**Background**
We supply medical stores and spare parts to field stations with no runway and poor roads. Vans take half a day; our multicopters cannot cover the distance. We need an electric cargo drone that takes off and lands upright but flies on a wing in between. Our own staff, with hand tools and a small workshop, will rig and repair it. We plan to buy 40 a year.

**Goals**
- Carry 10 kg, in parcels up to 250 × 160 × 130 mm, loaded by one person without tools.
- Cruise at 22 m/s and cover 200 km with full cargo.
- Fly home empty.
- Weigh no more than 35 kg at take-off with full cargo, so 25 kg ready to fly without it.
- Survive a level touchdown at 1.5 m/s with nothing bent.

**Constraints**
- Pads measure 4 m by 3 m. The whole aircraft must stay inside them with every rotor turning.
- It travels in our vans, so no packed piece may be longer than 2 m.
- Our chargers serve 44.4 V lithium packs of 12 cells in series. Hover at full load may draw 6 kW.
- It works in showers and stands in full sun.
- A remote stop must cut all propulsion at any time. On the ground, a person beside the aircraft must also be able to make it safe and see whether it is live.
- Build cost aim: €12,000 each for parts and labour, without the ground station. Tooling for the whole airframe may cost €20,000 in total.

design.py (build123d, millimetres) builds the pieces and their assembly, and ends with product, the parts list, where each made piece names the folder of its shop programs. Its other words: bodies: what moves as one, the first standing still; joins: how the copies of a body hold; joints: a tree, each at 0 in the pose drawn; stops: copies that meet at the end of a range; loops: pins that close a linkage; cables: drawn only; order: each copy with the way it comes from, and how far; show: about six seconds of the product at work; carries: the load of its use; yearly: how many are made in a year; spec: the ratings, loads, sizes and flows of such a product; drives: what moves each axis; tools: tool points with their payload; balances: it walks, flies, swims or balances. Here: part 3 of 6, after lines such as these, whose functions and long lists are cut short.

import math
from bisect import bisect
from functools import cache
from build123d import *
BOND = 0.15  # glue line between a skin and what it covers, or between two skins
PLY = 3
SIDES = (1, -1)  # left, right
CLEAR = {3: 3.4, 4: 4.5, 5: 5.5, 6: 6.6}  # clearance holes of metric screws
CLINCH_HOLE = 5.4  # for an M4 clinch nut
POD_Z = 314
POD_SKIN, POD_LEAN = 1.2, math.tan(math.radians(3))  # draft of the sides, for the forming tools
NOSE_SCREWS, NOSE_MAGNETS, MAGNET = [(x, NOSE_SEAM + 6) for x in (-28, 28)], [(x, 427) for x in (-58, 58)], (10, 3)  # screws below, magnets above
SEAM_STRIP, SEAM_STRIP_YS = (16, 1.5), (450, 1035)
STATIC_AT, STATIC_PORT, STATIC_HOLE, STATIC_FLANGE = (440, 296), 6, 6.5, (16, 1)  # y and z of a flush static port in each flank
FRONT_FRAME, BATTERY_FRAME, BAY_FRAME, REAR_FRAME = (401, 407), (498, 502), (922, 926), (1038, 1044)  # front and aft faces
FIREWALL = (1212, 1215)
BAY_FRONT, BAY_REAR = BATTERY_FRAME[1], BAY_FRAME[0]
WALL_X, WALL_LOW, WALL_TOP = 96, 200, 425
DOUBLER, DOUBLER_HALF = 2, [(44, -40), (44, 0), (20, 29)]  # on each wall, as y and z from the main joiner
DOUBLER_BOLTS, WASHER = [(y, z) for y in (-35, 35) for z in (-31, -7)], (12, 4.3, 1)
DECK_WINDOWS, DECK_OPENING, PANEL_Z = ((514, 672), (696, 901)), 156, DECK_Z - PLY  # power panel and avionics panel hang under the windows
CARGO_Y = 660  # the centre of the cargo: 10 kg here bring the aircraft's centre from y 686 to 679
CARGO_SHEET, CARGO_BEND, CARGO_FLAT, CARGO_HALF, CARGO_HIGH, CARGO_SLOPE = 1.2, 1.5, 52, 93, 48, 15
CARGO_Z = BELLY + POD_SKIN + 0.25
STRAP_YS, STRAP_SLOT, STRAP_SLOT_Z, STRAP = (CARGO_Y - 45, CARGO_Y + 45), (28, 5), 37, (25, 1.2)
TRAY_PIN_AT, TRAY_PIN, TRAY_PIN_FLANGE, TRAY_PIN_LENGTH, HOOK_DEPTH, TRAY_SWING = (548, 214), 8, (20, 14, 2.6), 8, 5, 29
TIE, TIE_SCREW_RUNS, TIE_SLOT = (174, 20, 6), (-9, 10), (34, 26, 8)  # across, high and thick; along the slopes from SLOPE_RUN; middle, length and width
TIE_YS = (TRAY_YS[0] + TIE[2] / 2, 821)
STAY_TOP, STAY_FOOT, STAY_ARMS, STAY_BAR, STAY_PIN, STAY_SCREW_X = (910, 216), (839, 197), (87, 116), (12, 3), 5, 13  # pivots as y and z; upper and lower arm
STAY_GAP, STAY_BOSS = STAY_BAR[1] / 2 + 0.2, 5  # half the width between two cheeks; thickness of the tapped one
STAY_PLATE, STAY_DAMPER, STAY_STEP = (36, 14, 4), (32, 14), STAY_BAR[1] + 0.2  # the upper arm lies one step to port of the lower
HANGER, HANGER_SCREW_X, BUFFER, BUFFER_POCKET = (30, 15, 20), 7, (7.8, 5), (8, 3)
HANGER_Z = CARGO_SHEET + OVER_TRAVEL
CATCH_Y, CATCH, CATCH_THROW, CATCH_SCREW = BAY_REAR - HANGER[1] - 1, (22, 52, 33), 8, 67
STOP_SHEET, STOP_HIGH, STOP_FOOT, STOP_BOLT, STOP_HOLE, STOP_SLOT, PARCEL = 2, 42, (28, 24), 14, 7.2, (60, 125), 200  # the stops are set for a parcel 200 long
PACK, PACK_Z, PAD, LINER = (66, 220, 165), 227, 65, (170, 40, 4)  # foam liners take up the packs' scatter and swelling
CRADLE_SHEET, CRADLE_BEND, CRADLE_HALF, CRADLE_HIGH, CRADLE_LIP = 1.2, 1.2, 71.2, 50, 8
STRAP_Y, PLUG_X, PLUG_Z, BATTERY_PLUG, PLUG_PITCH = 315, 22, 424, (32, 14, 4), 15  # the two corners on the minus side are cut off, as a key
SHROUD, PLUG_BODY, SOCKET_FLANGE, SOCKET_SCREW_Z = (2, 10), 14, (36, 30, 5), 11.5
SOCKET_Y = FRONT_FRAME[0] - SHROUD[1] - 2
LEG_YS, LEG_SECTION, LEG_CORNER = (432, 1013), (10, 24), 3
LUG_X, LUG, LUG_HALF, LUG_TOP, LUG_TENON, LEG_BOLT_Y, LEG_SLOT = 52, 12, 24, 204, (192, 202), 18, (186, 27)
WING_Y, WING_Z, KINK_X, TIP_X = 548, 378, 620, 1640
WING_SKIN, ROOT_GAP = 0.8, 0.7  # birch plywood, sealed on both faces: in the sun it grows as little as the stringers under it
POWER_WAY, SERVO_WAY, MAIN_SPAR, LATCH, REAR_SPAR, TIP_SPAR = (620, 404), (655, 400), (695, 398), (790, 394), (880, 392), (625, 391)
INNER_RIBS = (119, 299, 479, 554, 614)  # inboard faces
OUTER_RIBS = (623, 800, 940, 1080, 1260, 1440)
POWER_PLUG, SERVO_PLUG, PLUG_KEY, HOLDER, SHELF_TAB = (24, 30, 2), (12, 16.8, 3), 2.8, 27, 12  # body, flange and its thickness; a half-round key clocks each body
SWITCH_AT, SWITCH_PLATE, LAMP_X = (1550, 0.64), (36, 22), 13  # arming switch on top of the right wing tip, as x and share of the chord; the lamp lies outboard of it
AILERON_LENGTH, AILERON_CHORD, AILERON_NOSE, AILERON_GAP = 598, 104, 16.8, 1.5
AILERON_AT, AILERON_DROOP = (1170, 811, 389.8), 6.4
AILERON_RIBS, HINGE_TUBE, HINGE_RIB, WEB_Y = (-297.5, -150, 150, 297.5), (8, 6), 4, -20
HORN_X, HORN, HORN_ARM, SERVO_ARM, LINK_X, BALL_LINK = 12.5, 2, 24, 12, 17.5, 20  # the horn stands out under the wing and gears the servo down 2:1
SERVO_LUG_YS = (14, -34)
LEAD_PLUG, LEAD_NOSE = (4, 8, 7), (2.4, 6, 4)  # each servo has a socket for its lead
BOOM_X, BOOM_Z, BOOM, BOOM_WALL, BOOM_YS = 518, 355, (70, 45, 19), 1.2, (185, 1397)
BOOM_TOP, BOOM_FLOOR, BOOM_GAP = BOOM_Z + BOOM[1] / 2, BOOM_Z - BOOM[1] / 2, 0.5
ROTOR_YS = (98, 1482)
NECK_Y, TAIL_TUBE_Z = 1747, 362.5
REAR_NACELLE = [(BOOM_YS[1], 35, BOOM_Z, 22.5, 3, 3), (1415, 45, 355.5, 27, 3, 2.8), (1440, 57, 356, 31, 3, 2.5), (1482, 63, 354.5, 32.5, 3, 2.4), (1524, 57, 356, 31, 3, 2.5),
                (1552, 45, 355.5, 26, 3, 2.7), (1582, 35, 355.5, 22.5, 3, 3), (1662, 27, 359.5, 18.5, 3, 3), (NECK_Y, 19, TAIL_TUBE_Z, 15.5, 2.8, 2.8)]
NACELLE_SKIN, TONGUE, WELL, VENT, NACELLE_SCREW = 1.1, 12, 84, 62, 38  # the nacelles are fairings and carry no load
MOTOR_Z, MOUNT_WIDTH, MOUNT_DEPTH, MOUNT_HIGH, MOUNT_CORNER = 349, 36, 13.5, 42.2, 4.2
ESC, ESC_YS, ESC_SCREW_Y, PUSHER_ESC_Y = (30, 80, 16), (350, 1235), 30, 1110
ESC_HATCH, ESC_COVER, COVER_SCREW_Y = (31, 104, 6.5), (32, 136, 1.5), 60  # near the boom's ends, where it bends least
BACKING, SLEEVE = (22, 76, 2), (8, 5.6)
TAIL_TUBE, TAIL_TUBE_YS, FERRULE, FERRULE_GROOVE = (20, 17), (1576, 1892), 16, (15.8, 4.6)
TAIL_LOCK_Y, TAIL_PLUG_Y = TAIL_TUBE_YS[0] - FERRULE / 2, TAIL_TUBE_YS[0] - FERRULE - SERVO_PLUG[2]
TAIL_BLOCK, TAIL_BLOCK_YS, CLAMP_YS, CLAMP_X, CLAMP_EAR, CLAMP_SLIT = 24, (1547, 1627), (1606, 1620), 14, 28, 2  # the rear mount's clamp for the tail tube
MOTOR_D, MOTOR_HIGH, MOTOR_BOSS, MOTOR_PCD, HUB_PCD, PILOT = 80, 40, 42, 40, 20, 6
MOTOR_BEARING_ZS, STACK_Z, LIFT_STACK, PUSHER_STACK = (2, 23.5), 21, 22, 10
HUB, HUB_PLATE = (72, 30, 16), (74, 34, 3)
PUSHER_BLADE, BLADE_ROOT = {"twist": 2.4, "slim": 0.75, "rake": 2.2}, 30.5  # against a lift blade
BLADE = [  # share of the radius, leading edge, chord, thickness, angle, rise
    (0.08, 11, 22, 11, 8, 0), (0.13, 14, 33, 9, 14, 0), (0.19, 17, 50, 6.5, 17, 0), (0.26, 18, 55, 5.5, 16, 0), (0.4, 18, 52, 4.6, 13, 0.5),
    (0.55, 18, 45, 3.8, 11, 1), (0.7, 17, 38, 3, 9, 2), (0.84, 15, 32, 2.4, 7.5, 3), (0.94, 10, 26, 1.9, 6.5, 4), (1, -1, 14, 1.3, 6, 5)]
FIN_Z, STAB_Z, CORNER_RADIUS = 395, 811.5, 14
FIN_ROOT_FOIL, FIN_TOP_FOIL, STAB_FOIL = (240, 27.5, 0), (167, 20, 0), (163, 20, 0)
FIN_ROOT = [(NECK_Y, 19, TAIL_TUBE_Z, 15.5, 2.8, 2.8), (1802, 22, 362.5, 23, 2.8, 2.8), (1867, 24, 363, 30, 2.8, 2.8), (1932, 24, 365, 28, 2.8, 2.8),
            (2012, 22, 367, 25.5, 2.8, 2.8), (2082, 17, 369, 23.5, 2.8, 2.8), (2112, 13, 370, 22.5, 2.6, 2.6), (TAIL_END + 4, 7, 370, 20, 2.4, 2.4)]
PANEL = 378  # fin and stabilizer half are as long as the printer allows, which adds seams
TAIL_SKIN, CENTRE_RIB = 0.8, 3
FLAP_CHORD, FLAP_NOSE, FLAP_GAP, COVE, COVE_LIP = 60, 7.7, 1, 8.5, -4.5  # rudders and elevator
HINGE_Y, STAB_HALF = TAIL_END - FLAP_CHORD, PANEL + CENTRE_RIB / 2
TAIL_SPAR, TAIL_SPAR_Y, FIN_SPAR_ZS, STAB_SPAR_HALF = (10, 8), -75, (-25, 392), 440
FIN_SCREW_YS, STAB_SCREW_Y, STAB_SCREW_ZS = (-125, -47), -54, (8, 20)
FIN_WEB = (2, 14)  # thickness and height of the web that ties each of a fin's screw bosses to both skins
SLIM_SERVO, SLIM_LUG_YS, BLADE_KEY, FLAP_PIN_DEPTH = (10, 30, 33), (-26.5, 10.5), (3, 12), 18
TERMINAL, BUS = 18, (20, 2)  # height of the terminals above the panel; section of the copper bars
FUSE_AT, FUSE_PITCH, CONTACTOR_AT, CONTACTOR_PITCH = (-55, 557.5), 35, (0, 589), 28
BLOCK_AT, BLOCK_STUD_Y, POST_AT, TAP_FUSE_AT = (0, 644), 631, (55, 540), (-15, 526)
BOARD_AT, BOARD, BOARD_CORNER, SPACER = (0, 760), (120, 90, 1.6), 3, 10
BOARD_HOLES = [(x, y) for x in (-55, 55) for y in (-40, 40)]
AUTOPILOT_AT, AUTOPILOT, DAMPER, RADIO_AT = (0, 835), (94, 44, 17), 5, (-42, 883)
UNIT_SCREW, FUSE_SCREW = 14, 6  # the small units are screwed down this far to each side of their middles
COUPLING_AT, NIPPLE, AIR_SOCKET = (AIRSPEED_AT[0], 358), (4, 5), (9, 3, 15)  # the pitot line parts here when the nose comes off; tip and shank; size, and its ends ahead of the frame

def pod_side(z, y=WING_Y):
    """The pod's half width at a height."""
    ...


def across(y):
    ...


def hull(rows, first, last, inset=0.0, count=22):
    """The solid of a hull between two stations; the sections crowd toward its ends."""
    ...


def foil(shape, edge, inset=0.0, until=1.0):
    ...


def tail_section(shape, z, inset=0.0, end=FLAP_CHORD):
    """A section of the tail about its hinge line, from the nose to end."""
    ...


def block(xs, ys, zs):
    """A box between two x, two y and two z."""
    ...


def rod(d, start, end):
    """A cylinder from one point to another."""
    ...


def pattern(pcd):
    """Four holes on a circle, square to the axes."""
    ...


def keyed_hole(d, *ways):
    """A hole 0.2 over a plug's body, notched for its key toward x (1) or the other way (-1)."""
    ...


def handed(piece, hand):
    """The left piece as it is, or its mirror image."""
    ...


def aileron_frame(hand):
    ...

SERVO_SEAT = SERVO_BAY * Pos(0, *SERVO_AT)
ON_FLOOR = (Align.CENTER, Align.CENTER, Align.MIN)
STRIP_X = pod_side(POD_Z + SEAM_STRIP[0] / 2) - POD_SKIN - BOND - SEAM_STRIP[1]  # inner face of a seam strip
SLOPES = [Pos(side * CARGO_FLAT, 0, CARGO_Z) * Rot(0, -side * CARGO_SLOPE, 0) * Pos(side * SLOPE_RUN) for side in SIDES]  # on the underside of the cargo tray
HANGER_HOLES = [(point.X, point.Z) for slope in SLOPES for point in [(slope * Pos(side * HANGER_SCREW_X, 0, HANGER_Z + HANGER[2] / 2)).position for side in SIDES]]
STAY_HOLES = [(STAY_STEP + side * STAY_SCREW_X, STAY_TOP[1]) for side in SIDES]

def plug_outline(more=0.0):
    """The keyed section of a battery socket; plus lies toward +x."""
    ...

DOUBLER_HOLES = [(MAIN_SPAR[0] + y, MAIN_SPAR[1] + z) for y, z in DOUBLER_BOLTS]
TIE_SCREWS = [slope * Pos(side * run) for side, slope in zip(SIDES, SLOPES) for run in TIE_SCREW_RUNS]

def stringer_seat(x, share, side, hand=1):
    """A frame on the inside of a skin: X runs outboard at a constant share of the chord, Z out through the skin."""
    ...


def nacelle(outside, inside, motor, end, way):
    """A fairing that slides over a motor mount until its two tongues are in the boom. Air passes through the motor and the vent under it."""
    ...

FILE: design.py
def make_rear_nacelle():
    """Runs on as the tail cone, which guides the tail tube to its clamp; holes below pass the clamp's screws and the lock screw."""
    end = BOOM_YS[1]
    on_axis = lambda d, first, last: rod(d, (0, first, TAIL_TUBE_Z), (0, last, TAIL_TUBE_Z))
    with BuildPart() as inside:
        add(hull(REAR_NACELLE, end + 8, NECK_Y - 3, NACELLE_SKIN, 26))
        add(on_axis(TAIL_TUBE[0] + 2.8, NECK_Y - 40, NECK_Y), mode=Mode.SUBTRACT)
    with BuildPart() as part:
        add(nacelle(hull(REAR_NACELLE, end, NECK_Y, 0, 26), inside.part, ROTOR_YS[1], end, -1))
        add(on_axis(TAIL_TUBE[0] + 0.4, NECK_Y - 41, NECK_Y + 1), mode=Mode.SUBTRACT)
        for x, y in ((0, TAIL_LOCK_Y), *[(CLAMP_X, y) for y in CLAMP_YS]):
            add(rod(8, (x, y, 300), (x, y, BOOM_Z)), mode=Mode.SUBTRACT)
    return part.part


def make_tail_socket_holder():
    """Bonded in the front of the clamp's bore; its cheeks clock it on the mount"""
    half = TAIL_BLOCK / 2 + 0.1
    with BuildPart() as holder:
        add(block((-half - 2.5, half + 2.5), (-8.5, 10), (-3, 3)))
        add(block((-half, half), (-9, 11), (0, 3)), mode=Mode.SUBTRACT)
        Cylinder(TAIL_TUBE[0] / 2 - 0.05, TAIL_PLUG_Y - SERVO_PLUG[2] - TAIL_BLOCK_YS[0], align=ON_FLOOR)
        extrude(Rot(0, 0, 90) * keyed_hole(SERVO_PLUG[0], 1), 10, both=True, mode=Mode.SUBTRACT)
    return holder.part


def make_tail_ferrule():
    """Bonded into a tail tube; it carries the plug, and the tail's lock screw enters its groove"""
    bore, outside, spigot, (groove, wide) = SERVO_PLUG[0] / 2 + 0.1, TAIL_TUBE[0] / 2 - 0.1, TAIL_TUBE[1] / 2 - 0.1, FERRULE_GROOVE
    with BuildPart() as ferrule:
        with BuildSketch(Plane.XZ):
            Polygon((bore, 0), (outside - 1, 0), (outside, 1), (outside, FERRULE), (spigot, FERRULE), (spigot, 2 * FERRULE - 0.5), (spigot - 0.5, 2 * FERRULE), (bore, 2 * FERRULE), align=None)
            with Locations((groove / 2, FERRULE / 2)):
                Rectangle(outside, wide, align=(Align.MIN, Align.CENTER), mode=Mode.SUBTRACT)
        revolve(axis=Axis.Z)
        extrude(Rot(0, 0, 90) * keyed_hole(SERVO_PLUG[0], 1), PLY + 1, mode=Mode.SUBTRACT)
    return ferrule.part


def hub_face(size):
    """Outline of a propeller hub: four M3 on a 20 circle round a pilot of 6."""
    with BuildSketch() as face:
        SlotOverall(*size[:2])
        Circle(PILOT / 2 + 0.1, mode=Mode.SUBTRACT)
        with Locations(pattern(HUB_PCD)):
            Circle(CLEAR[3] / 2, mode=Mode.SUBTRACT)
    return face.sketch


def make_hub_plate():
    with BuildPart() as plate:
        extrude(hub_face(HUB_PLATE), HUB_PLATE[2])
    return plate.part


# ---------------------------------------------------------------- tail

def servo_seat():
    """What stays solid round a tail servo, and what is cut from it; the seat's face is z = 0."""
    thick, long, high = SLIM_SERVO
    solid = block((-30, 30), (SLIM_LUG_YS[0] - 6, SLIM_LUG_YS[1] + 6), (-12.5, 1))
    with BuildPart() as pocket:
        add(block((-thick / 2 - 0.2, thick / 2 + 0.2), (6.8 - long, 7.2), (-high - 2, 1)))
        add(block((-4.2, 4.2), (SLIM_LUG_YS[0] - 3.8, SLIM_LUG_YS[1] + 3.8), (-5, 1)))
        for y in SLIM_LUG_YS:
            add(rod(1.7, (0, y, -13), (0, y, 0)))
    return solid, pocket.part


def make_fin_root():
    """The boom's end under a fin: bonded on the tail tube, with the rudder servo in its top."""
    spar, seat = HINGE_Y + TAIL_SPAR_Y, Pos(0, HINGE_Y, FIN_Z)
    solid, pocket = servo_seat()
    on_axis = lambda d, first, last: rod(d, (0, first, TAIL_TUBE_Z), (0, last, TAIL_TUBE_Z))
    upright = lambda d, y, low, high: rod(d, (0, y, low), (0, y, high))
    with BuildPart() as room:
        add(hull(FIN_ROOT, NECK_Y + 2, FIN_ROOT[-1][0] - 1.5, 1))
        add(on_axis(TAIL_TUBE[0] + 2.6, NECK_Y, NECK_Y + 20), mode=Mode.SUBTRACT)
        add(on_axis(TAIL_TUBE[0] + 2.6, TAIL_TUBE_YS[1] - 20, TAIL_TUBE_YS[1]), mode=Mode.SUBTRACT)
        add(block((-40, 40), (TAIL_TUBE_YS[1] - 8, TAIL_TUBE_YS[1] - 6.5), (300, 400)), mode=Mode.SUBTRACT)
        add(upright(TAIL_SPAR[0] + 4, spar, FIN_Z + FIN_SPAR_ZS[0], FIN_Z), mode=Mode.SUBTRACT)
        add(block((-40, 40), (spar - 0.8, spar + 0.8), (FIN_Z + FIN_SPAR_ZS[0] + 1, FIN_Z)), mode=Mode.SUBTRACT)
        for y in FIN_SCREW_YS:
            add(upright(10, HINGE_Y + y, FIN_Z - 10, FIN_Z), mode=Mode.SUBTRACT)
        add(seat * solid, mode=Mode.SUBTRACT)
    with BuildPart() as root:
        add(hull(FIN_ROOT, NECK_Y, FIN_ROOT[-1][0]))
        extrude(seat * Face(tail_section(FIN_ROOT_FOIL, 0)), 22, dir=(0, 0, -1))
        add(room.part, mode=Mode.SUBTRACT)
        add(on_axis(TAIL_TUBE[0] + 0.2, NECK_Y - 1, TAIL_TUBE_YS[1] + 1), mode=Mode.SUBTRACT)
        add(upright(6, TAIL_TUBE_YS[1] - 40, 300, TAIL_TUBE_Z), mode=Mode.SUBTRACT)  # drain
        add(upright(TAIL_SPAR[0] + 0.2, spar, FIN_Z + FIN_SPAR_ZS[0] - 1, FIN_Z + 1), mode=Mode.SUBTRACT)
        for y in FIN_SCREW_YS:
            add(upright(CLEAR[3], HINGE_Y + y, TAIL_TUBE_Z, FIN_Z + 1), mode=Mode.SUBTRACT)
            add(upright(7, HINGE_Y + y, 300, TAIL_TUBE_Z), mode=Mode.SUBTRACT)
        add(seat * pocket, mode=Mode.SUBTRACT)
    return root.part


def tail_panel(first, last, ribs, bosses=()):
    """The fixed part of a fin or stabilizer half: skin, ribs on a spar, and a cove for the flap."""
    span = lambda inset, end, zs: Solid.make_loft([tail_section(shape, z, inset, end) for shape, z in zip((first, last), zs)], ruled=True)
    lengthwise = lambda d, y: rod(d, (0, y, -2), (0, y, PANEL + 2))
    with BuildPart() as room:
        add(span(TAIL_SKIN, -2, (-0.1, PANEL + 0.1)))
        add(lengthwise(2 * (COVE + TAIL_SKIN), 0), mode=Mode.SUBTRACT)
        for z in ribs:
            add(block((-20, 20), (-250, 0), (z - 1, z + 1) if z in (0, PANEL) else (z - 0.5, z + 0.5)), mode=Mode.SUBTRACT)
            add(rod(TAIL_SPAR[0] + 2.4, (0, TAIL_SPAR_Y, z - 6), (0, TAIL_SPAR_Y, z + 6)), mode=Mode.SUBTRACT)
        for boss in bosses:
            add(boss, mode=Mode.SUBTRACT)
        add(lengthwise(10, -26))  # lets the powder out
    with BuildPart() as panel:
        add(span(0, COVE_LIP, (0, PANEL)))
        add(lengthwise(2 * COVE, 0), mode=Mode.SUBTRACT)
        add(room.part, mode=Mode.SUBTRACT)
        add(lengthwise(TAIL_SPAR[0] + 0.2, TAIL_SPAR_Y), mode=Mode.SUBTRACT)
    return panel.part


def make_fin():
    thick, high = FIN_WEB
    bosses = [rod(9, (0, y, -1), (0, y, 8)) for y in FIN_SCREW_YS]
    webs = [block((-20, 20), (y - thick / 2, y + thick / 2), (0, high)) for y in FIN_SCREW_YS]
    with BuildPart() as fin:
        add(tail_panel(FIN_ROOT_FOIL, FIN_TOP_FOIL, (0, PANEL / 3, 2 * PANEL / 3, PANEL), bosses + webs))
        with Locations([(0, y, 0) for y in FIN_SCREW_YS]):
            Cylinder(2, 9, align=ON_FLOOR, mode=Mode.SUBTRACT)
    return fin.part


def make_stabilizer_half():
    """Alike at both ends, so that one piece serves left and right; the screw holes lie underneath"""
    with BuildPart() as half:
        add(tail_panel(STAB_FOIL, STAB_FOIL, (36, PANEL / 2, PANEL - 36)))
        for z in STAB_SCREW_ZS:
            for at in (z, PANEL - z):
                add(rod(CLEAR[3], (0, STAB_SCREW_Y, at), (-20, STAB_SCREW_Y, at)), mode=Mode.SUBTRACT)
    return half.part


def make_centre_rib():
    """Joins the stabilizer halves and carries the elevator's middle"""
    with BuildPart() as part:
        extrude(Face(tail_section(STAB_FOIL, 0)), CENTRE_RIB, dir=(0, 0, 1))
        with Locations((0, TAIL_SPAR_Y)):
            Hole(TAIL_SPAR[0] / 2 + 0.1)
        Hole(2.15)
    return part.part


CORNER_RISE, CORNER_REACH = STAB_Z - FIN_Z - PANEL, BOOM_X - STAB_HALF
CORNER_SEAT = Location((-CORNER_REACH, 0, CORNER_RISE), (0, -90, 0))


def corner_body(inset, end):
    bend = CORNER_RISE - CORNER_RADIUS
    axis = Axis((-CORNER_RADIUS, 0, bend), (0, -1, 0))
    section = tail_section(STAB_FOIL, bend, inset, end)
    with BuildPart() as body:
        add(Solid.make_loft([tail_section(FIN_TOP_FOIL, 1.5 * inset, inset, end), section], ruled=True))
        revolve(Face(section), axis, 90)
        extrude(Face(section).rotate(axis, 90), CORNER_REACH - CORNER_RADIUS - 1.5 * inset, dir=(-1, 0, 0))
    return body.part

def make_tail_corner(hand=1):
    """Turns the fin into the stabilizer, and houses an elevator servo. Its origin is the top of the rudder's hinge."""
    solid, pocket = servo_seat()
    spanwise = lambda d, y, first, last: rod(d, (-first, y, CORNER_RISE), (-last, y, CORNER_RISE))
    fin_spar, stab_spar = FIN_SPAR_ZS[1] - PANEL, BOOM_X - STAB_SPAR_HALF
    with BuildPart() as room:
        add(corner_body(TAIL_SKIN, FLAP_CHORD - 12))
        add(CORNER_SEAT * solid, mode=Mode.SUBTRACT)
        add(rod(TAIL_SPAR[0] + 3, (0, TAIL_SPAR_Y, 0), (0, TAIL_SPAR_Y, fin_spar)), mode=Mode.SUBTRACT)
        add(block((-20, 20), (TAIL_SPAR_Y - 0.6, TAIL_SPAR_Y + 0.6), (0, fin_spar - 1)), mode=Mode.SUBTRACT)
        add(rod(9, (0, 0, 0), (0, 0, 12)), mode=Mode.SUBTRACT)
        add(spanwise(TAIL_SPAR[0] + 2.4, TAIL_SPAR_Y, stab_spar, CORNER_REACH), mode=Mode.SUBTRACT)
        add(block((-stab_spar - 1, -CORNER_REACH), (TAIL_SPAR_Y - 0.5, TAIL_SPAR_Y + 0.5), (20, 60)), mode=Mode.SUBTRACT)
        for y, reach in ((TAIL_SPAR_Y - 6, CORNER_REACH), (-45, 40)):  # webs that keep the bend from flattening under a side load
            add(block((20, -reach), (y - 0.6, y + 0.6), (0, 60)), mode=Mode.SUBTRACT)
        add(rod(7, (-55, TAIL_SPAR_Y - 8, CORNER_RISE), (-55, TAIL_SPAR_Y - 4, CORNER_RISE)))  # lets the powder out
    with BuildPart() as corner:
        add(corner_body(0, FLAP_CHORD))
        with BuildSketch(Plane.YZ.offset(1 - CORNER_REACH)):  # tongue for the stabilizer's two screws
            with Locations((STAB_SCREW_Y, CORNER_RISE)):
                RectangleRounded(11, STAB_FOIL[1] - 2 * TAIL_SKIN, 3)
        extrude(amount=-STAB_SCREW_ZS[1] - 7)
        add(room.part, mode=Mode.SUBTRACT)
        add(CORNER_SEAT * pocket, mode=Mode.SUBTRACT)
        add(rod(TAIL_SPAR[0] + 0.2, (0, TAIL_SPAR_Y, -1), (0, TAIL_SPAR_Y, fin_spar + 1)), mode=Mode.SUBTRACT)
        add(rod(4.3, (0, 0, -1), (0, 0, 10)), mode=Mode.SUBTRACT)
        add(spanwise(TAIL_SPAR[0] + 0.2, TAIL_SPAR_Y, stab_spar - 1, CORNER_REACH + 1), mode=Mode.SUBTRACT)
        for z in STAB_SCREW_ZS:
            add(rod(4, (-CORNER_REACH - z, STAB_SCREW_Y, 0), (-CORNER_REACH - z, STAB_SCREW_Y, CORNER_RISE + 2)), mode=Mode.SUBTRACT)
    return handed(corner.part, hand)


def flap_section(inset, end):
    r, edge = FLAP_NOSE - inset, TAIL_SKIN - inset
    lean = math.asin((r - edge) / FLAP_CHORD)
    shoulder, tail = (r * math.cos(lean), r * math.sin(lean)), (edge + (FLAP_CHORD - end) * math.tan(lean), end)
    with BuildSketch() as section:
        with BuildLine():
            ThreePointArc(shoulder, (0, -r), (-shoulder[0], shoulder[1]))
            Polyline(shoulder, tail, (-tail[0], end), (-shoulder[0], shoulder[1]))
        make_face()
    return section.sketch


def make_tail_flap():
    """A rudder, or half of the elevator: slotted for the servo's blade at one end, bored for a pin at the other"""
    top = PANEL - FLAP_GAP
    with BuildPart() as room:
        extrude(Pos(0, 0, FLAP_GAP + 1) * flap_section(TAIL_SKIN, FLAP_CHORD - 7), top - FLAP_GAP - 2, dir=(0, 0, 1))
        add(block((-10, 10), (-10, 15), (0, 9)), mode=Mode.SUBTRACT)
        add(block((-10, 10), (-3.6, 3.6), (top - FLAP_PIN_DEPTH - 2, top)), mode=Mode.SUBTRACT)
        add(block((-10, 10), (13.6, 14.4), (30, top - 30)), mode=Mode.SUBTRACT)
    with BuildPart() as flap:
        extrude(Pos(0, 0, FLAP_GAP) * flap_section(0, FLAP_CHORD), top - FLAP_GAP, dir=(0, 0, 1))
        add(room.part, mode=Mode.SUBTRACT)
        add(block((-BLADE_KEY[0] / 2 - 0.05, BLADE_KEY[0] / 2 + 0.05), (-4.1, BLADE_KEY[1] - 3.9), (0, 7.2)), mode=Mode.SUBTRACT)
        add(rod(4.1, (0, 0, top - FLAP_PIN_DEPTH), (0, 0, PANEL)), mode=Mode.SUBTRACT)
        add(rod(5, (0, 22, 0), (0, 22, PANEL)), mode=Mode.SUBTRACT)
    return flap.part


# ---------------------------------------------------------------- power distribution

FUSE_IN, FUSE_OUT = ((FUSE_AT[0], FUSE_AT[1] + way * FUSE_PITCH / 2) for way in (-1, 1))
CONTACTOR_IN, CONTACTOR_OUT = ((CONTACTOR_AT[0], CONTACTOR_AT[1] + way * CONTACTOR_PITCH / 2) for way in (-1, 1))
BLOCK_PLUS, BLOCK_MINUS = (CONTACTOR_AT[0], BLOCK_STUD_Y), (POST_AT[0], BLOCK_STUD_Y)
BARS = {"Fuse link": (FUSE_OUT, CONTACTOR_IN), "Block link": (CONTACTOR_OUT, BLOCK_PLUS), "Bus bar": (POST_AT, BLOCK_MINUS)}  # the bus bar is the minus


def make_bar(name):
    """Copper bar between two M6 terminals."""
    pitch = math.dist(*BARS[name])
    with BuildPart() as bar:
        with BuildSketch():
            SlotCenterToCenter(pitch, BUS[0])
            with Locations([(side * pitch / 2, 0) for side in SIDES]):
                Circle(CLEAR[6] / 2, mode=Mode.SUBTRACT)
        extrude(amount=BUS[1])
    return bar.part


def make_rail_board():
    """A servo rail for each side, the autopilot's rail, contactor driver and signal fan-out."""
    with BuildPart() as board:
        with BuildSketch():
            RectangleRounded(*BOARD[:2], BOARD_CORNER)
            with Locations(BOARD_HOLES):
                Circle(1.6, mode=Mode.SUBTRACT)
        extrude(amount=BOARD[2])
    return board.part


def make_autopilot_damper():
    with BuildPart() as damper:
        with BuildSketch():
            RectangleRounded(*AUTOPILOT[:2], 4)
            RectangleRounded(AUTOPILOT[0] - 30, AUTOPILOT[1] - 20, 4, mode=Mode.SUBTRACT)
        extrude(amount=DAMPER)
    return damper.part


# ---------------------------------------------------------------- bought: motors, propellers, servos

def make_motor_base():
    with BuildPart() as base:
        Cylinder(35, 6, align=ON_FLOOR)
        with PolarLocations(28, 8, start_angle=22.5):  # vents
            Cylinder(5.5, 6, align=ON_FLOOR, mode=Mode.SUBTRACT)
        Cylinder(13.5, 29.5, align=ON_FLOOR)
        with Locations(pattern(MOTOR_PCD)):
            Cylinder(4, 9, align=ON_FLOOR)
            Cylinder(2, 9, align=ON_FLOOR, mode=Mode.SUBTRACT)
        Hole(9)
        for low, high in ((0, MOTOR_BEARING_ZS[0] + 6), (MOTOR_BEARING_ZS[1], MOTOR_HIGH)):
            add(rod(22, (0, 0, low), (0, 0, high)), mode=Mode.SUBTRACT)
    return base.part


def make_motor_stator(stack):
    """Laminated core with 24 wound teeth."""
    with BuildPart() as stator:
        with BuildSketch(Plane.XY.offset(STACK_Z - stack / 2)):
            Circle(24)
            with PolarLocations(29, 24):
                Rectangle(13.6, 4)
            Circle(13.5, mode=Mode.SUBTRACT)
        extrude(amount=stack)
        with BuildSketch(Plane.XY.offset(STACK_Z - stack / 2 - 3)):
            with PolarLocations(29.5, 24):
                Rectangle(9, 6.2)
        extrude(amount=stack + 6)
    return stator.part


def make_motor_bearing():
    with BuildPart() as bearing:
        Cylinder(11, 6, align=ON_FLOOR)
        Hole(5.02)
    return bearing.part


def make_motor_bell(stack):
    """Vented bell with 28 magnets, its shaft, and the propeller's pilot."""
    with BuildPart() as bell:
        with BuildSketch(Plane.XZ):
            r = MOTOR_D / 2
            Polygon((0, 0.5), (7, 0.5), (7, 1.9), (5, 1.9), (5, 29.6), (7, 29.6), (7, 31), (13, 31), (13, 36), (r - 1.5, 36), (r - 1.5, 8), (r, 8), (r, MOTOR_HIGH - 1.5),
                    (r - 1.5, MOTOR_HIGH), (15, MOTOR_HIGH), (15, MOTOR_BOSS), (PILOT / 2, MOTOR_BOSS), (PILOT / 2, 68), (PILOT / 2 - 1, 69), (0, 69), align=None)
        revolve(axis=Axis.Z)
        with BuildSketch(Plane.XY.offset(STACK_Z - stack / 2)):
            with PolarLocations(37.6, 28):
                Rectangle(2.4, 6.5)
        extrude(amount=stack)
        with Locations([(x, y, MOTOR_BOSS) for x, y in pattern(HUB_PCD)]):
            Hole(1.5, 10)
        with BuildSketch(Plane.XY.offset(MOTOR_HIGH)):  # the spokes between these openings fan air through the windings
            with PolarLocations(27, 8, start_angle=22.5):
                Circle(7.5)
        extrude(amount=-5, mode=Mode.SUBTRACT)
    return bell.part


def make_propeller(radius, twist=1.0, slim=1.0, rake=1.0, hand=1):
    """Two carbon blades that pull along +z when they turn anticlockwise seen from there; hand -1 turns the other way."""
    sections = []
    for share, lead, chord, thickness, angle, rise in BLADE:
        c, s = math.cos(math.radians(angle * twist)), math.sin(math.radians(angle * twist))
        out = radius - (radius - BLADE_ROOT) * (1 - share) / (1 - BLADE[0][0])
        sections.append(Plane((out, lead * slim, rise * rake + lead * slim * s / c), x_dir=(0, -c, -s), z_dir=(-1, 0, 0)) * foil((chord * slim, thickness * slim, chord * slim * 0.03), 0.25))
    blade = Solid.make_loft(sections)
    with BuildPart() as propeller:
        extrude(hub_face(HUB), HUB[2] / 2, both=True)
        with PolarLocations(0, 2):
            add(blade)
    return handed(propeller.part, hand)


SERVO_SOCKET, SLIM_SOCKET = Location((-21, -30, 0), (90, 0, 0)), Location((0, -14, -SLIM_SERVO[2] - 1), (180, 0, 0))  # where a lead is plugged in


def lead_nose(more=0.0):
    return Pos(0, 0, -LEAD_NOSE[2] / 2) * Box(LEAD_NOSE[0] + more, LEAD_NOSE[1] + more, LEAD_NOSE[2], mode=Mode.PRIVATE)


def make_lead_plug():
    with BuildPart() as plug:
        Box(*LEAD_PLUG, align=ON_FLOOR)
        add(lead_nose(0.02))
    return plug.part


def make_servo_case():
    """40 x 20 servo lying on its side, its output along X."""
    with BuildPart() as case:
        add(block((-29.5, 7.5), (-30, 10), (-10, 10)))
        fillet(case.edges().filter_by(Axis.X), 1.5)
        add(block((-2.5, 0), (-37, 17), (-9, 9)))
        for y in SERVO_LUG_YS:
            add(rod(3.2, (-3, y, 0), (1, y, 0)), mode=Mode.SUBTRACT)
        add(rod(6, (-1, 0, 0), (8, 0, 0)), mode=Mode.SUBTRACT)
        add(SERVO_SOCKET * lead_nose(), mode=Mode.SUBTRACT)
    return case.part


def make_servo_arm():
    """25-tooth spline shaft with its aluminium arm."""
    with BuildPart() as arm:
        with BuildSketch(Plane.YZ.offset(HORN_X)):
            with Locations((0, -SERVO_ARM / 2)):
                SlotCenterToCenter(SERVO_ARM, 8, rotation=90)
            with Locations((0, -SERVO_ARM)):
                Circle(1.55, mode=Mode.SUBTRACT)
        extrude(amount=HORN)
        add(rod(9, (7.6, 0, 0), (HORN_X + HORN, 0, 0)))
        add(rod(5.9, (-0.9, 0, 0), (8, 0, 0)))
    return arm.part


def make_slim_servo_case():
    thick, long, high = SLIM_SERVO
    with BuildPart() as case:
        add(block((-thick / 2, thick / 2), (7 - long, 7), (-high - 1, -1)))
        add(block((-4, 4), (SLIM_LUG_YS[0] - 3.5, SLIM_LUG_YS[1] + 3.5), (-5, -3)))
        with Locations([(0, y, -3) for y in SLIM_LUG_YS]):
            Hole(1.2, 2)
        with Locations((0, 0, -1)):
            Hole(2.5, 8)
        add(SLIM_SOCKET * lead_nose(), mode=Mode.SUBTRACT)
    return case.part


def make_slim_servo_blade():
    """Output shaft with a flat blade that keys into a flap."""
    with BuildPart() as blade:
        add(rod(4.9, (0, 0, -8.9), (0, 0, 0)))
        add(rod(8, (0, 0, -0.9), (0, 0, FLAP_GAP)))
        add(block((-BLADE_KEY[0] / 2, BLADE_KEY[0] / 2), (-4, BLADE_KEY[1] - 4), (0.4, 7)))
    return blade.part


def make_link_ball():
    with BuildPart() as ball:
        Sphere(2.75)
        Cylinder(2.1, 6)
        Hole(1.55)
    return ball.part


def make_ball_link():
    """M3 rod end; its shank points along -Y."""
    with BuildPart() as link:
        Cylinder(4, 3)
        add(block((-2, 2), (-8, 0), (-1.5, 1.5)))
        add(rod(5.5, (0, -7, 0), (0, -BALL_LINK, 0)))
        Sphere(2.79, mode=Mode.SUBTRACT)
        add(rod(3, (0, -8, 0), (0, -BALL_LINK, 0)), mode=Mode.SUBTRACT)
    return link.part


# ---------------------------------------------------------------- bought: tubes, plugs and electrics

def make_tube(size, length):
    """Cut to length, with a lead-in at both ends."""
    with BuildPart() as tube:
        Cylinder(size[0] / 2, length, align=ON_FLOOR)
        Hole(size[1] / 2)
        chamfer(tube.edges().filter_by(GeomType.CIRCLE), round((size[0] - size[1]) / 5, 1))
    return tube.part


def make_bush():
    with BuildPart() as bush:
        Cylinder(5, HINGE_RIB, align=ON_FLOOR)
        Cylinder(7.5, AILERON_GAP - 0.2, align=(Align.CENTER, Align.CENTER, Align.MAX))
        Hole(HINGE_TUBE[0] / 2 + 0.04)
    return bush.part


def make_socket(size):
    """Round blind-mate socket; its face is z = 0, its body lies below, and its keys point along Y."""
    body, flange_d, thick = size
    with BuildPart() as socket:
        add(rod(flange_d, (0, 0, -thick), (0, 0, 0)))
        add(rod(body, (0, 0, -thick - 12), (0, 0, 0)))
        CounterSinkHole(body / 2 - 1.8, body / 2 - 0.8, 9, 90)
        add(block((-1, 1), (body / 2 - 3.4, body / 2 - 1), (-9, -2)))
        add(rod(PLUG_KEY, (0, body / 2, -thick - 12), (0, body / 2, -thick)))
    return socket.part


def make_plug(size):
    """Its mate; the body lies above z = 0. The nose has 0.7 of play all round, which the floating contacts follow."""
    body, flange_d, thick = size
    with BuildPart() as plug:
        add(rod(body - 5, (0, 0, -8), (0, 0, 0)))
        chamfer(plug.edges().group_by(Axis.Z)[0], 1.2)
        add(block((-1.8, 1.8), (body / 2 - 4.1, body / 2), (-8, 0)), mode=Mode.SUBTRACT)
        add(rod(flange_d, (0, 0, 0), (0, 0, thick)))
        for d, y in ((body, 0), (PLUG_KEY, body / 2)):
            add(rod(d, (0, y, thick), (0, y, thick + PLY + 0.5)))
    return plug.part


def make_catch():
    """Body of a slam latch; z = 0 is the top of its flange, and y = 0 the end that its bolt leaves."""
    wide, long, high = CATCH
    with BuildPart() as catch:
        add(block((-wide / 2, wide / 2), (-long, 0), (0, high)))
        add(block((-wide / 2 - 5, wide / 2 + 5), (-CATCH_SCREW - 6, 8), (-1.5, 0)))
        add(block((1.8 - wide / 2, wide / 2 - 1.8), (-40 - CATCH_THROW, -2), (0.8, high - 2.6)), mode=Mode.SUBTRACT)
        add(block((-8.2, 8.2), (-30 - CATCH_THROW, -8), (-1.5, 1)), mode=Mode.SUBTRACT)
        add(block((-7.2, 7.2), (-2, 0), (HANGER_Z + HANGER[2] - 0.2, high - 2.6)), mode=Mode.SUBTRACT)
        add(rod(CLEAR[4], (0, -CATCH_SCREW, -2), (0, -CATCH_SCREW, 0)), mode=Mode.SUBTRACT)
    return catch.part


def make_catch_bolt():
    """Its sprung bolt, with a ramp on top, a lead-in under its tip, and a cup below for the finger that draws it back."""
    wide, _, high = CATCH
    low, top, tip = HANGER_Z + HANGER[2], high - 2.8, CATCH_THROW - 0.5
    with BuildPart() as bolt:
        add(block((2 - wide / 2, wide / 2 - 2), (-40, -2), (1, top)))
        add(block((-8, 8), (-30, -8), (1, top - 2)), mode=Mode.SUBTRACT)
        with BuildSketch(Plane.YZ):
            Polygon((-2, low), (tip - 1.5, low), (tip, low + 0.6), (tip, low + 1), (0, top), (-2, top), align=None)
        extrude(amount=7, both=True)
    return bolt.part


def stay_elbow():
    """Y and z of the stay's elbow, folded up behind the cargo."""
    span = Vector(STAY_FOOT) - Vector(STAY_TOP)
    angle = math.acos((span.length ** 2 + STAY_ARMS[0] ** 2 - STAY_ARMS[1] ** 2) / (2 * span.length * STAY_ARMS[0]))
    return tuple(Vector(STAY_TOP) + span.normalized().rotate(Axis.Z, -math.degrees(angle)) * STAY_ARMS[0])[:2]


def stay_clevis(reach, hole):
    """A plate with two cheeks round an arm; the pivot is the z axis, and the plate's back lies at x = -reach."""
    wide, high, thick = STAY_PLATE
    with BuildPart() as clevis:
        add(block((-reach, thick - reach), (-high / 2, high / 2), (-wide / 2, wide / 2)))
        with BuildSketch():
            Circle(high / 2 - 1)
            Rectangle(reach, high - 2, align=(Align.MAX, Align.CENTER))
        extrude(amount=STAY_GAP + STAY_BAR[1], both=True)
        add(block((thick - reach, high), (-high, high), (-STAY_GAP, STAY_GAP)), mode=Mode.SUBTRACT)
        for side in SIDES:
            add(rod(hole, (-reach, 0, side * STAY_SCREW_X), (0, 0, side * STAY_SCREW_X)), mode=Mode.SUBTRACT)
    return clevis.part


STAY_REACHES = (BAY_REAR - STAY_TOP[0], STAY_FOOT[0] - TIE_YS[1] - TIE[2] / 2)  # from the bay frame and from the rear tie


def make_stay_bracket():
    with BuildPart() as bracket:
        add(stay_clevis(STAY_REACHES[0], CLEAR[4]))
        Cylinder(STAY_PIN / 2, 2 * STAY_BAR[1])
    return bracket.part


def make_stay_foot():
    with BuildPart() as foot:
        add(stay_clevis(STAY_REACHES[1], 4))
        add(rod(10, (0, 0, -STAY_GAP - STAY_BOSS), (0, 0, -STAY_GAP)))
        add(rod(STAY_PIN + 0.1, (0, 0, 0), (0, 0, STAY_GAP + STAY_BAR[1])), mode=Mode.SUBTRACT)
        Hole(2)
    return foot.part


def stay_bar(length):
    """From its eye at the origin along X."""
    with BuildSketch() as bar:
        SlotCenterPoint((length / 2, 0), (length, 0), STAY_BAR[0])
        Circle(STAY_PIN / 2 + 0.05, mode=Mode.SUBTRACT)
    return bar.sketch


def make_stay_upper_arm():
    """It ends in the oil damper of the elbow, which brakes the way down and runs free on the way up."""
    length, (size, deep), thick = STAY_ARMS[0], STAY_DAMPER, STAY_BAR[1]
    with BuildPart() as arm:
        extrude(stay_bar(length), thick / 2, both=True)
        add(rod(size, (length, 0, -thick / 2), (length, 0, deep - thick / 2)))
        for d, first, last in ((10.1, -thick, 2), (size - 5.9, 1, deep - 4)):
            add(rod(d, (length, 0, first), (length, 0, last)), mode=Mode.SUBTRACT)
    return arm.part


def make_stay_lower_arm():
    """It carries the damper's rotor."""
    length, (size, deep), thick = STAY_ARMS[1], STAY_DAMPER, STAY_BAR[1]
    with BuildPart() as arm:
        extrude(stay_bar(length), thick / 2, both=True)
        for d, first, last in ((10, -STAY_STEP, 2), (size - 6, 1.1, deep - 4.1)):
            add(rod(d, (length, 0, STAY_STEP + first), (length, 0, STAY_STEP + last)))
    return arm.part


def make_stay_pin():
    """Turned in by hand until its shoulder seats on the far cheek."""
    head = STAY_GAP + STAY_BAR[1] + 0.1
    with BuildPart() as pin:
        add(rod(4, (0, 0, -STAY_GAP - STAY_BOSS), (0, 0, -STAY_GAP)))
        chamfer(pin.edges().group_by(Axis.Z)[0], 0.4)
        add(rod(STAY_PIN, (0, 0, -STAY_GAP), (0, 0, head)))
        add(rod(10, (0, 0, head), (0, 0, head + 6)))
    return pin.part


def make_cargo_strap():
    """Drawn tight across the empty tray, through its slots."""
    high = CARGO_HIGH - STRAP_SLOT_Z - STRAP_SLOT[1] / 2
    with BuildPart() as strap:
        with BuildSketch(Plane.XZ):
            with Locations((0, -high / 2)):
                RectangleRounded(2 * (CARGO_HALF + STRAP[1]), high + 2 * STRAP[1], STRAP[1])
                Rectangle(2 * CARGO_HALF, high, mode=Mode.SUBTRACT)
        extrude(amount=STRAP[0] / 2 - 1, both=True)
    return strap.part


def make_static_port():
    """Its face is z = 0; its flange is bonded to the inside of the shell."""
    seat = POD_SKIN + BOND
    with BuildPart() as port:
        for d, first, last in ((STATIC_PORT, 0, seat), (STATIC_FLANGE[0], seat, seat + STATIC_FLANGE[1]), (3, seat, 10)):
            add(rod(d, (0, 0, first), (0, 0, last)))
        Hole(0.6)
    return port.part


def make_air_nipple():
    """Its flange lies on the front frame at z = 0; the tip points at the nose, the barb aft."""
    frame = FRONT_FRAME[1] - FRONT_FRAME[0]
    with BuildPart() as nipple:
        add(rod(NIPPLE[0], (0, 0, 0), (0, 0, AIR_SOCKET[2] - 5)))
        chamfer(nipple.edges().group_by(Axis.Z)[-1], 0.8)
        for d, first, last in ((10, 0, 1.5), (NIPPLE[1], -frame, 0), (3, -frame - 7, -frame)):
            add(rod(d, (0, 0, first), (0, 0, last)))
        Hole(0.8)
    return nipple.part


def make_air_socket():
    """A funnel leads the nipple into its O-ring, which floats by 0.5."""
    size, first, last = AIR_SOCKET
    with BuildPart() as socket:
        add(rod(size, (0, 0, first), (0, 0, last)))
        add(rod(3, (0, 0, last), (0, 0, last + 7)))
        with Locations(aim((0, 0, first), DOWN)):
            CounterSinkHole(NIPPLE[0] / 2 + 0.05, size / 2 - 1, last - first - 3, 90)
        Hole(0.8)
    return socket.part


def make_lamp():
    with BuildPart() as lamp:
        add(rod(5, (0, 0, 0), (0, 0, 7.6)))
        fillet(lamp.edges().group_by(Axis.Z)[-1], 2.4)
        add(rod(5.8, (0, 0, -5), (0, 0, 0)))
    return lamp.part


def make_unit(size, radius, below=(), above=()):
    """A cased unit that stands on z = 0, with tapped holes (x, y, size) in its bottom and its top."""
    with BuildPart() as unit:
        with BuildSketch():
            RectangleRounded(*size[:2], radius)
        extrude(amount=size[2])
        for x, y, d in below:
            add(rod(d, (x, y, 0), (x, y, 8)), mode=Mode.SUBTRACT)
        for x, y, d in above:
            add(rod(d, (x, y, size[2] - 9), (x, y, size[2])), mode=Mode.SUBTRACT)
    return unit.part


SIDEWAYS = [(side * UNIT_SCREW, 0, 3) for side in SIDES]
UNITS = {  # size, corner radius, tapped holes below and above
    "Speed controller": (ESC, 3, [(0, side * ESC_SCREW_Y, 3) for side in SIDES], []),
    "Main fuse": ((22, 54, TERMINAL), 3, [(0, side * FUSE_SCREW, 3) for side in SIDES], [(0, side * FUSE_PITCH / 2, 6) for side in SIDES]),
    "Contactor": ((56, 56, TERMINAL), 4, SIDEWAYS, [(0, side * CONTACTOR_PITCH / 2, 6) for side in SIDES]),
    "Fuse block": ((150, 44, TERMINAL), 4, SIDEWAYS, [(x - BLOCK_AT[0], y - BLOCK_AT[1], 6) for x, y in (BLOCK_PLUS, BLOCK_MINUS)]),
    "Avionics fuse": ((36, 16, 26), 3, SIDEWAYS, []),
    "Bus post": ((16, 16, TERMINAL), 7, [(0, 0, 4)], [(0, 0, 6)]),
    "Compass": ((20, 20, 8), 2, [], []),
    "Radio": ((57, 30, 13), 2, SIDEWAYS, []),
    "Satellite receiver": ((52, 52, 16), 25, SIDEWAYS, []),
    "Rangefinder": ((42, 16, 17), 4, SIDEWAYS, []),
    "Airspeed sensor": ((18, 26, 10), 2, [], []),
}


def make_battery():
    with BuildPart() as pack:
        Box(*PACK, align=ON_FLOOR)
        fillet(pack.edges().filter_by(Axis.Y), 4)
    return pack.part


def make_battery_strap():
    high = PACK[2] + CRADLE_SHEET
    with BuildPart() as strap:
        with BuildSketch(Plane.XZ):
            with Locations((0, high / 2)):
                RectangleRounded(2 * CRADLE_HALF + 2.4, high + 2.4, 3.6)
                RectangleRounded(2 * CRADLE_HALF, high, 2.4, mode=Mode.SUBTRACT)
        extrude(amount=10, both=True)
    return strap.part


SOCKET_BACK = FRONT_FRAME[1] - SOCKET_Y  # from a socket's face to its flange


def make_battery_socket():
    """It passes the front frame from behind, and is screwed to it from the nose."""
    with BuildPart() as socket:
        extrude(plug_outline(), -SOCKET_BACK)
        with BuildSketch(Plane.XY.offset(-SOCKET_BACK)):
            RectangleRounded(*SOCKET_FLANGE[:2], 3)
            with Locations([(0, way * SOCKET_SCREW_Z) for way in SIDES]):
                Circle(1.5, mode=Mode.SUBTRACT)
        extrude(amount=-SOCKET_FLANGE[2])
        with Locations([(side * PLUG_PITCH / 2, 0, 0) for side in SIDES]):
            Hole(5, SHROUD[1])
    return socket.part


def make_battery_plug():
    """Its keyed shroud is 2 longer than its pins, so that they touch nothing if it is offered the wrong way round."""
    wall, deep = SHROUD
    with BuildPart() as plug:
        extrude(Plane.XY.offset(-deep) * plug_outline(wall), deep + PLUG_BODY)
        extrude(plug_outline(0.2), -deep, mode=Mode.SUBTRACT)
        for side in SIDES:
            add(rod(10.02, (side * PLUG_PITCH / 2, 0, 2 - deep), (side * PLUG_PITCH / 2, 0, 0)))
    return plug.part


def make_cable_lug():
    """Ring terminal with a twin barrel."""
    with BuildPart() as lug:
        add(block((-8, 8), (-7, 18), (0, BUS[1])))
        add(block((-8, 8), (10, 18), (0, 12)))
        Hole(3.2)
    return lug.part


def make_autopilot():
    with BuildPart() as autopilot:
        add(make_unit(AUTOPILOT, 4))
        with BuildSketch(Plane.XY.offset(AUTOPILOT[2])):
            RectangleRounded(38, 38, 5)
        extrude(amount=22)
    return autopilot.part


def make_antenna():
    with BuildPart() as antenna:
        Box(10, 3, 120, align=(Align.CENTER, Align.MIN, Align.MIN))
    return antenna.part


def make_toggle_switch():
    """Sealed at lever and panel; the knob must be pulled out before the lever moves."""
    with BuildPart() as switch:
        add(block((-6.5, 6.5), (-6, 6), (-13, -PLY)))
        for side in SIDES:
            add(block((-5, 5), (side * 2, side * 2.8), (-18.1, -13)))
        for d, first, last in ((6, -PLY, 5), (3, 5, 7), (6, 7, 14.7)):
            add(rod(d, (0, 0, first), (0, 0, last)))
    return switch.part


# ---------------------------------------------------------------- bought: fasteners

ROUND_HEADS = {"ISO7380": (1.9, 0.55), "TAPPING": (1.9, 0.83)}  # across and high, in diameters


def make_screw(standard, d, length):
    """The head bears on z = 0 and the shank points down."""
    with BuildPart() as screw:
        add(rod(d, (0, 0, 0), (0, 0, -length)))
        if standard == "ISO4762":
            Cylinder((1.5 * d + 1) / 2, d, align=ON_FLOOR)
        elif standard in ROUND_HEADS:
            across_head, high = (share * d for share in ROUND_HEADS[standard])
            across_head = min(across_head, 10.5)
            Cylinder(across_head / 2, high, align=ON_FLOOR)
            chamfer(screw.edges().group_by(Axis.Z)[-1], 0.6 * high)
        if standard != "ROD":
            with BuildSketch(screw.faces().sort_by(Axis.Z)[-1]):
                RegularPolygon(0.28 * d, 6, major_radius=False)
            extrude(amount=-0.4 * d, mode=Mode.SUBTRACT)
    return screw.part


def make_nut(d, flats, high):
    with BuildPart() as nut:
        with BuildSketch():
            RegularPolygon(flats / 2, 6, major_radius=False)
            Circle(d / 2, mode=Mode.SUBTRACT)
        extrude(amount=high)
    return nut.part


def make_washer():
    with BuildPart() as washer:
        Cylinder(WASHER[0] / 2, WASHER[2], align=ON_FLOOR)
        Hole(WASHER[1] / 2)
    return washer.part


def make_clinch_nut():
    with BuildPart() as nut:
        Cylinder(3.95, 2, align=ON_FLOOR)
        add(rod(CLINCH_HOLE, (0, 0, 0), (0, 0, -0.9)))
        Hole(2)
    return nut.part


def make_knurled_nut():
    with BuildPart() as nut:
        Cylinder(5, 11.5, align=ON_FLOOR)
        add(rod(20, (0, 0, 6.5), (0, 0, 11.5)))
        Hole(2.5)
    return nut.part


def make_carriage_bolt():
    """Its square neck runs in a slot and keeps it from turning."""
    with BuildPart() as bolt:
        Cylinder(6.5, 2.8, align=ON_FLOOR)
        chamfer(bolt.edges().group_by(Axis.Z)[-1], 2.2)
        Box(5, 5, 3, align=(Align.CENTER, Align.CENTER, Align.MAX))
        add(rod(5, (0, 0, 0), (0, 0, -16)))
    return bolt.part


def make_magnet():
    with BuildPart() as magnet:
        Cylinder(MAGNET[0] / 2, MAGNET[1], align=ON_FLOOR)
    return magnet.part


def make_insert(d, length):
    with BuildPart() as insert:
        Cylinder((d + 1) / 2, length, align=(Align.CENTER, Align.CENTER, Align.MAX))
        Hole(d / 2)
    return insert.part


def make_dowel(length):
    with BuildPart() as dowel:
        Cylinder(2, length, align=ON_FLOOR)
        chamfer(dowel.edges().filter_by(GeomType.CIRCLE), 0.4)
    return dowel.part


# ---------------------------------------------------------------- where the copies stand; left before right, front before rear

UP, DOWN, AFT, AHEAD = (0, 0, 1), (0, 0, -1), (0, 1, 0), (0, -1, 0)


def aim(point, way):
    """A place whose z axis points along way."""
    return Plane(point, z_dir=way).location


def on_flank(side, y, z):
    """A place on the pod's outside, its z axis pointing straight in."""
    x = pod_side(z, y)
    return aim((side * x, y, z), (-side, pod_side(z, y + 0.5) - pod_side(z, y - 0.5), pod_side(z + 0.5, y) - pod_side(z - 0.5, y)))


def keyed(point, way, key):
    """The same, with its y axis toward a key."""
    return Plane(point, x_dir=Vector(key).cross(Vector(way)), z_dir=way).location


def spanwise(side, x, at, way=1):
    """A place on a wing at y and z, pointing outboard or (-1) inboard."""
    return aim((side * x, *at), (side * way, 0, 0))


def slab(side, x, thick, at=(0, 0)):
    """A place for a flat piece across the wing whose inboard face lies at x."""
    return Plane((x if side > 0 else -x - thick, *at), x_dir=(0, 1, 0), z_dir=(1, 0, 0)).location


BOOMS = [Pos(side * BOOM_X) for side in SIDES]
MOTORS = [Pos(side * BOOM_X, y, MOTOR_Z) for side in SIDES for y in ROTOR_YS] + [Location((0, FIREWALL[1], POD_Z), (-90, 0, 0))]
MOTOR_KINDS = (("Lift motor", MOTORS[:4]), ("Pusher motor", MOTORS[4:]))
HUB_MIDDLE = Pos(0, 0, MOTOR_BOSS + HUB_PLATE[2] + HUB[2] / 2)
HUB_TOP = MOTOR_BOSS + 2 * HUB_PLATE[2] + HUB[2]
AILERONS = [aileron_frame(side) for side in SIDES]
DROOPED = [frame * Rot(-AILERON_DROOP, 0, 0) for frame in AILERONS]
ROD_ENDS = [Vector(LINK_X, 0, -HORN_ARM), SERVO_SEAT.position + Vector(LINK_X, 0, -SERVO_ARM)]  # at the horn and at the servo arm
ROD_WAY, PUSHROD = (ROD_ENDS[1] - ROD_ENDS[0]).normalized(), 55
FLAP_SEATS = [Pos(side * BOOM_X, HINGE_Y, FIN_Z) for side in SIDES] + [Location((side * STAB_HALF, HINGE_Y, STAB_Z), (0, -side * 90, 0)) for side in SIDES]
HINGE_END = AILERON_LENGTH / 2 + AILERON_GAP
TERMINAL_Z, BOARD_Z, PACK_X = PANEL_Z + TERMINAL, PANEL_Z + SPACER, PACK[0] / 2 + 0.2
POWER_JOINTS = [place for side in SIDES for place in (  # the booms' keys point opposite ways, so that the booms cannot change sides
    keyed((side * (INNER_RIBS[0] - POWER_PLUG[2]), *POWER_WAY), (side, 0, 0), AFT), keyed((side * BOOM_X, POWER_WAY[0], BOOM_TOP + POWER_PLUG[2]), UP, (0, side, 0)))]
SERVO_JOINTS = [place for side in SIDES for place in (keyed((side * KINK_X, *SERVO_WAY), (side, 0, 0), AFT), keyed((side * BOOM_X, TAIL_PLUG_Y, TAIL_TUBE_Z), AFT, UP))]
BATTERY_JOINTS = [across(SOCKET_Y).location * Pos(side * PLUG_X, PLUG_Z) for side in SIDES]
LUGS = [(side * LUG_X, y) for y in LEG_YS for side in SIDES]
CATCHES = [slope * Pos(0, CATCH_Y) for slope in SLOPES]
STOP_BOLTS = [slope * Pos(0, CARGO_Y + way * (PARCEL / 2 + STOP_BOLT)) for way in (-1, 1) for slope in SLOPES]
MOUNTS = [[Plane((side * BOOM_X, y, MOTOR_Z), x_dir=(0, way, 0), z_dir=(way, 0, 0)).location for side in SIDES] for y, way in zip(ROTOR_YS, (-1, 1))]
COVER_Z, BACKING_Z = BOOM_FLOOR - ESC_COVER[2], BOOM_FLOOR - BACKING[2]
STAB_SCREWS = [(side * (STAB_HALF - z), HINGE_Y + STAB_SCREW_Y) for side in SIDES for z in STAB_SCREW_ZS]
JOINER_HALF = OUTER_RIBS[0] - 0.5
SWITCH_SEAT = stringer_seat(*SWITCH_AT, 1, -1).location
SWITCH = [SWITCH_SEAT * Pos(0, 0, WING_SKIN + BOND)]
COUPLING = [across(FRONT_FRAME[0]).location * Pos(*COUPLING_AT)]
HERE = [Pos()]


def on_stay(x, at, toward):
    """A place on a pivot of the stay, its x axis toward another y and z."""
    return Plane((x, *at), x_dir=(0, toward[0] - at[0], toward[1] - at[1]), z_dir=(1, 0, 0)).location


PLACES = {
    "Nose": HERE, "Upper shell": HERE, "Lower shell": HERE, "Belly hatch": HERE,
    "Seam strip": [keyed((side * STRIP_X, sum(SEAM_STRIP_YS) / 2, POD_Z), (side, 0, 0), UP) for side in SIDES],
    "Static port": [on_flank(side, *STATIC_AT) for side in SIDES],

    "Front frame": [across(FRONT_FRAME[1]).location], "Battery frame": [across(BATTERY_FRAME[1]).location],
    "Bay frame": [across(BAY_FRAME[1]).location], "Rear frame": [across(REAR_FRAME[1]).location], "Firewall": [across(FIREWALL[1]).location],
    "Side wall": [slab(side, WALL_X, PLY) for side in SIDES],
    "Wall doubler": [slab(side, WALL_X - DOUBLER, DOUBLER, MAIN_SPAR) for side in SIDES],
    "Doubler screw": [spanwise(side, WALL_X - DOUBLER, at, -1) for side in SIDES for at in DOUBLER_HOLES],
    "Doubler washer": [spanwise(side, WALL_X + PLY, at) for side in SIDES for at in DOUBLER_HOLES],
    "Doubler nut": [spanwise(side, WALL_X + PLY + WASHER[2], at) for side in SIDES for at in DOUBLER_HOLES],
    "Main seat": [spanwise(side, WALL_X - DOUBLER, MAIN_SPAR) for side in SIDES],
    "Rear seat": [spanwise(side, WALL_X, REAR_SPAR) for side in SIDES],
    "Socket holder": [keyed((side * WALL_X, *POWER_WAY), (side, 0, 0), AFT) for side in SIDES],
    "Hanger": [slope * Pos(0, BAY_REAR - HANGER[1] / 2, HANGER_Z) for slope in SLOPES],
    "Tray buffer": [slope * Pos(0, BAY_REAR - HANGER[1] / 2, HANGER_Z + BUFFER_POCKET[1] - BUFFER[1]) for slope in SLOPES],
    "Hanger screw": [aim((x, BAY_FRAME[1], z), AFT) for x, z in HANGER_HOLES],
    "Tray pin": [spanwise(side, WALL_X, TRAY_PIN_AT, -1) for side in SIDES],
    "Tray pin washer": [spanwise(side, WALL_X + PLY, TRAY_PIN_AT) for side in SIDES],
    "Tray pin screw": [spanwise(side, WALL_X + PLY + WASHER[2], TRAY_PIN_AT) for side in SIDES],
    "Cargo tray": [Pos(0, 0, CARGO_Z)],
    "Tray tie": [across(y + TIE[2] / 2).location * Pos(0, CARGO_Z) for y in TIE_YS],
    "Tie screw": [screw * aim((0, y, 0), DOWN) for y in TIE_YS for screw in TIE_SCREWS],
    "Stay bracket": [on_stay(STAY_STEP, STAY_TOP, (0, STAY_TOP[1]))], "Stay upper arm": [on_stay(STAY_STEP, STAY_TOP, stay_elbow())],
    "Stay lower arm": [on_stay(0, STAY_FOOT, stay_elbow())], "Stay foot": [on_stay(0, STAY_FOOT, (BAY_REAR, STAY_FOOT[1]))], "Stay pin": [spanwise(1, 0, STAY_FOOT)],
    "Stay screw": [aim((x, BAY_REAR - STAY_PLATE[2], z), AHEAD) for x, z in STAY_HOLES],
    "Stay nut": [aim((x, BAY_FRAME[1], z), AFT) for x, z in STAY_HOLES],
    "Stay foot screw": [aim((side * STAY_SCREW_X, TIE_YS[1] - TIE[2] / 2, STAY_FOOT[1]), AHEAD) for side in SIDES],
    "Cargo strap": [Pos(0, y, CARGO_Z + CARGO_HIGH) for y in STRAP_YS],
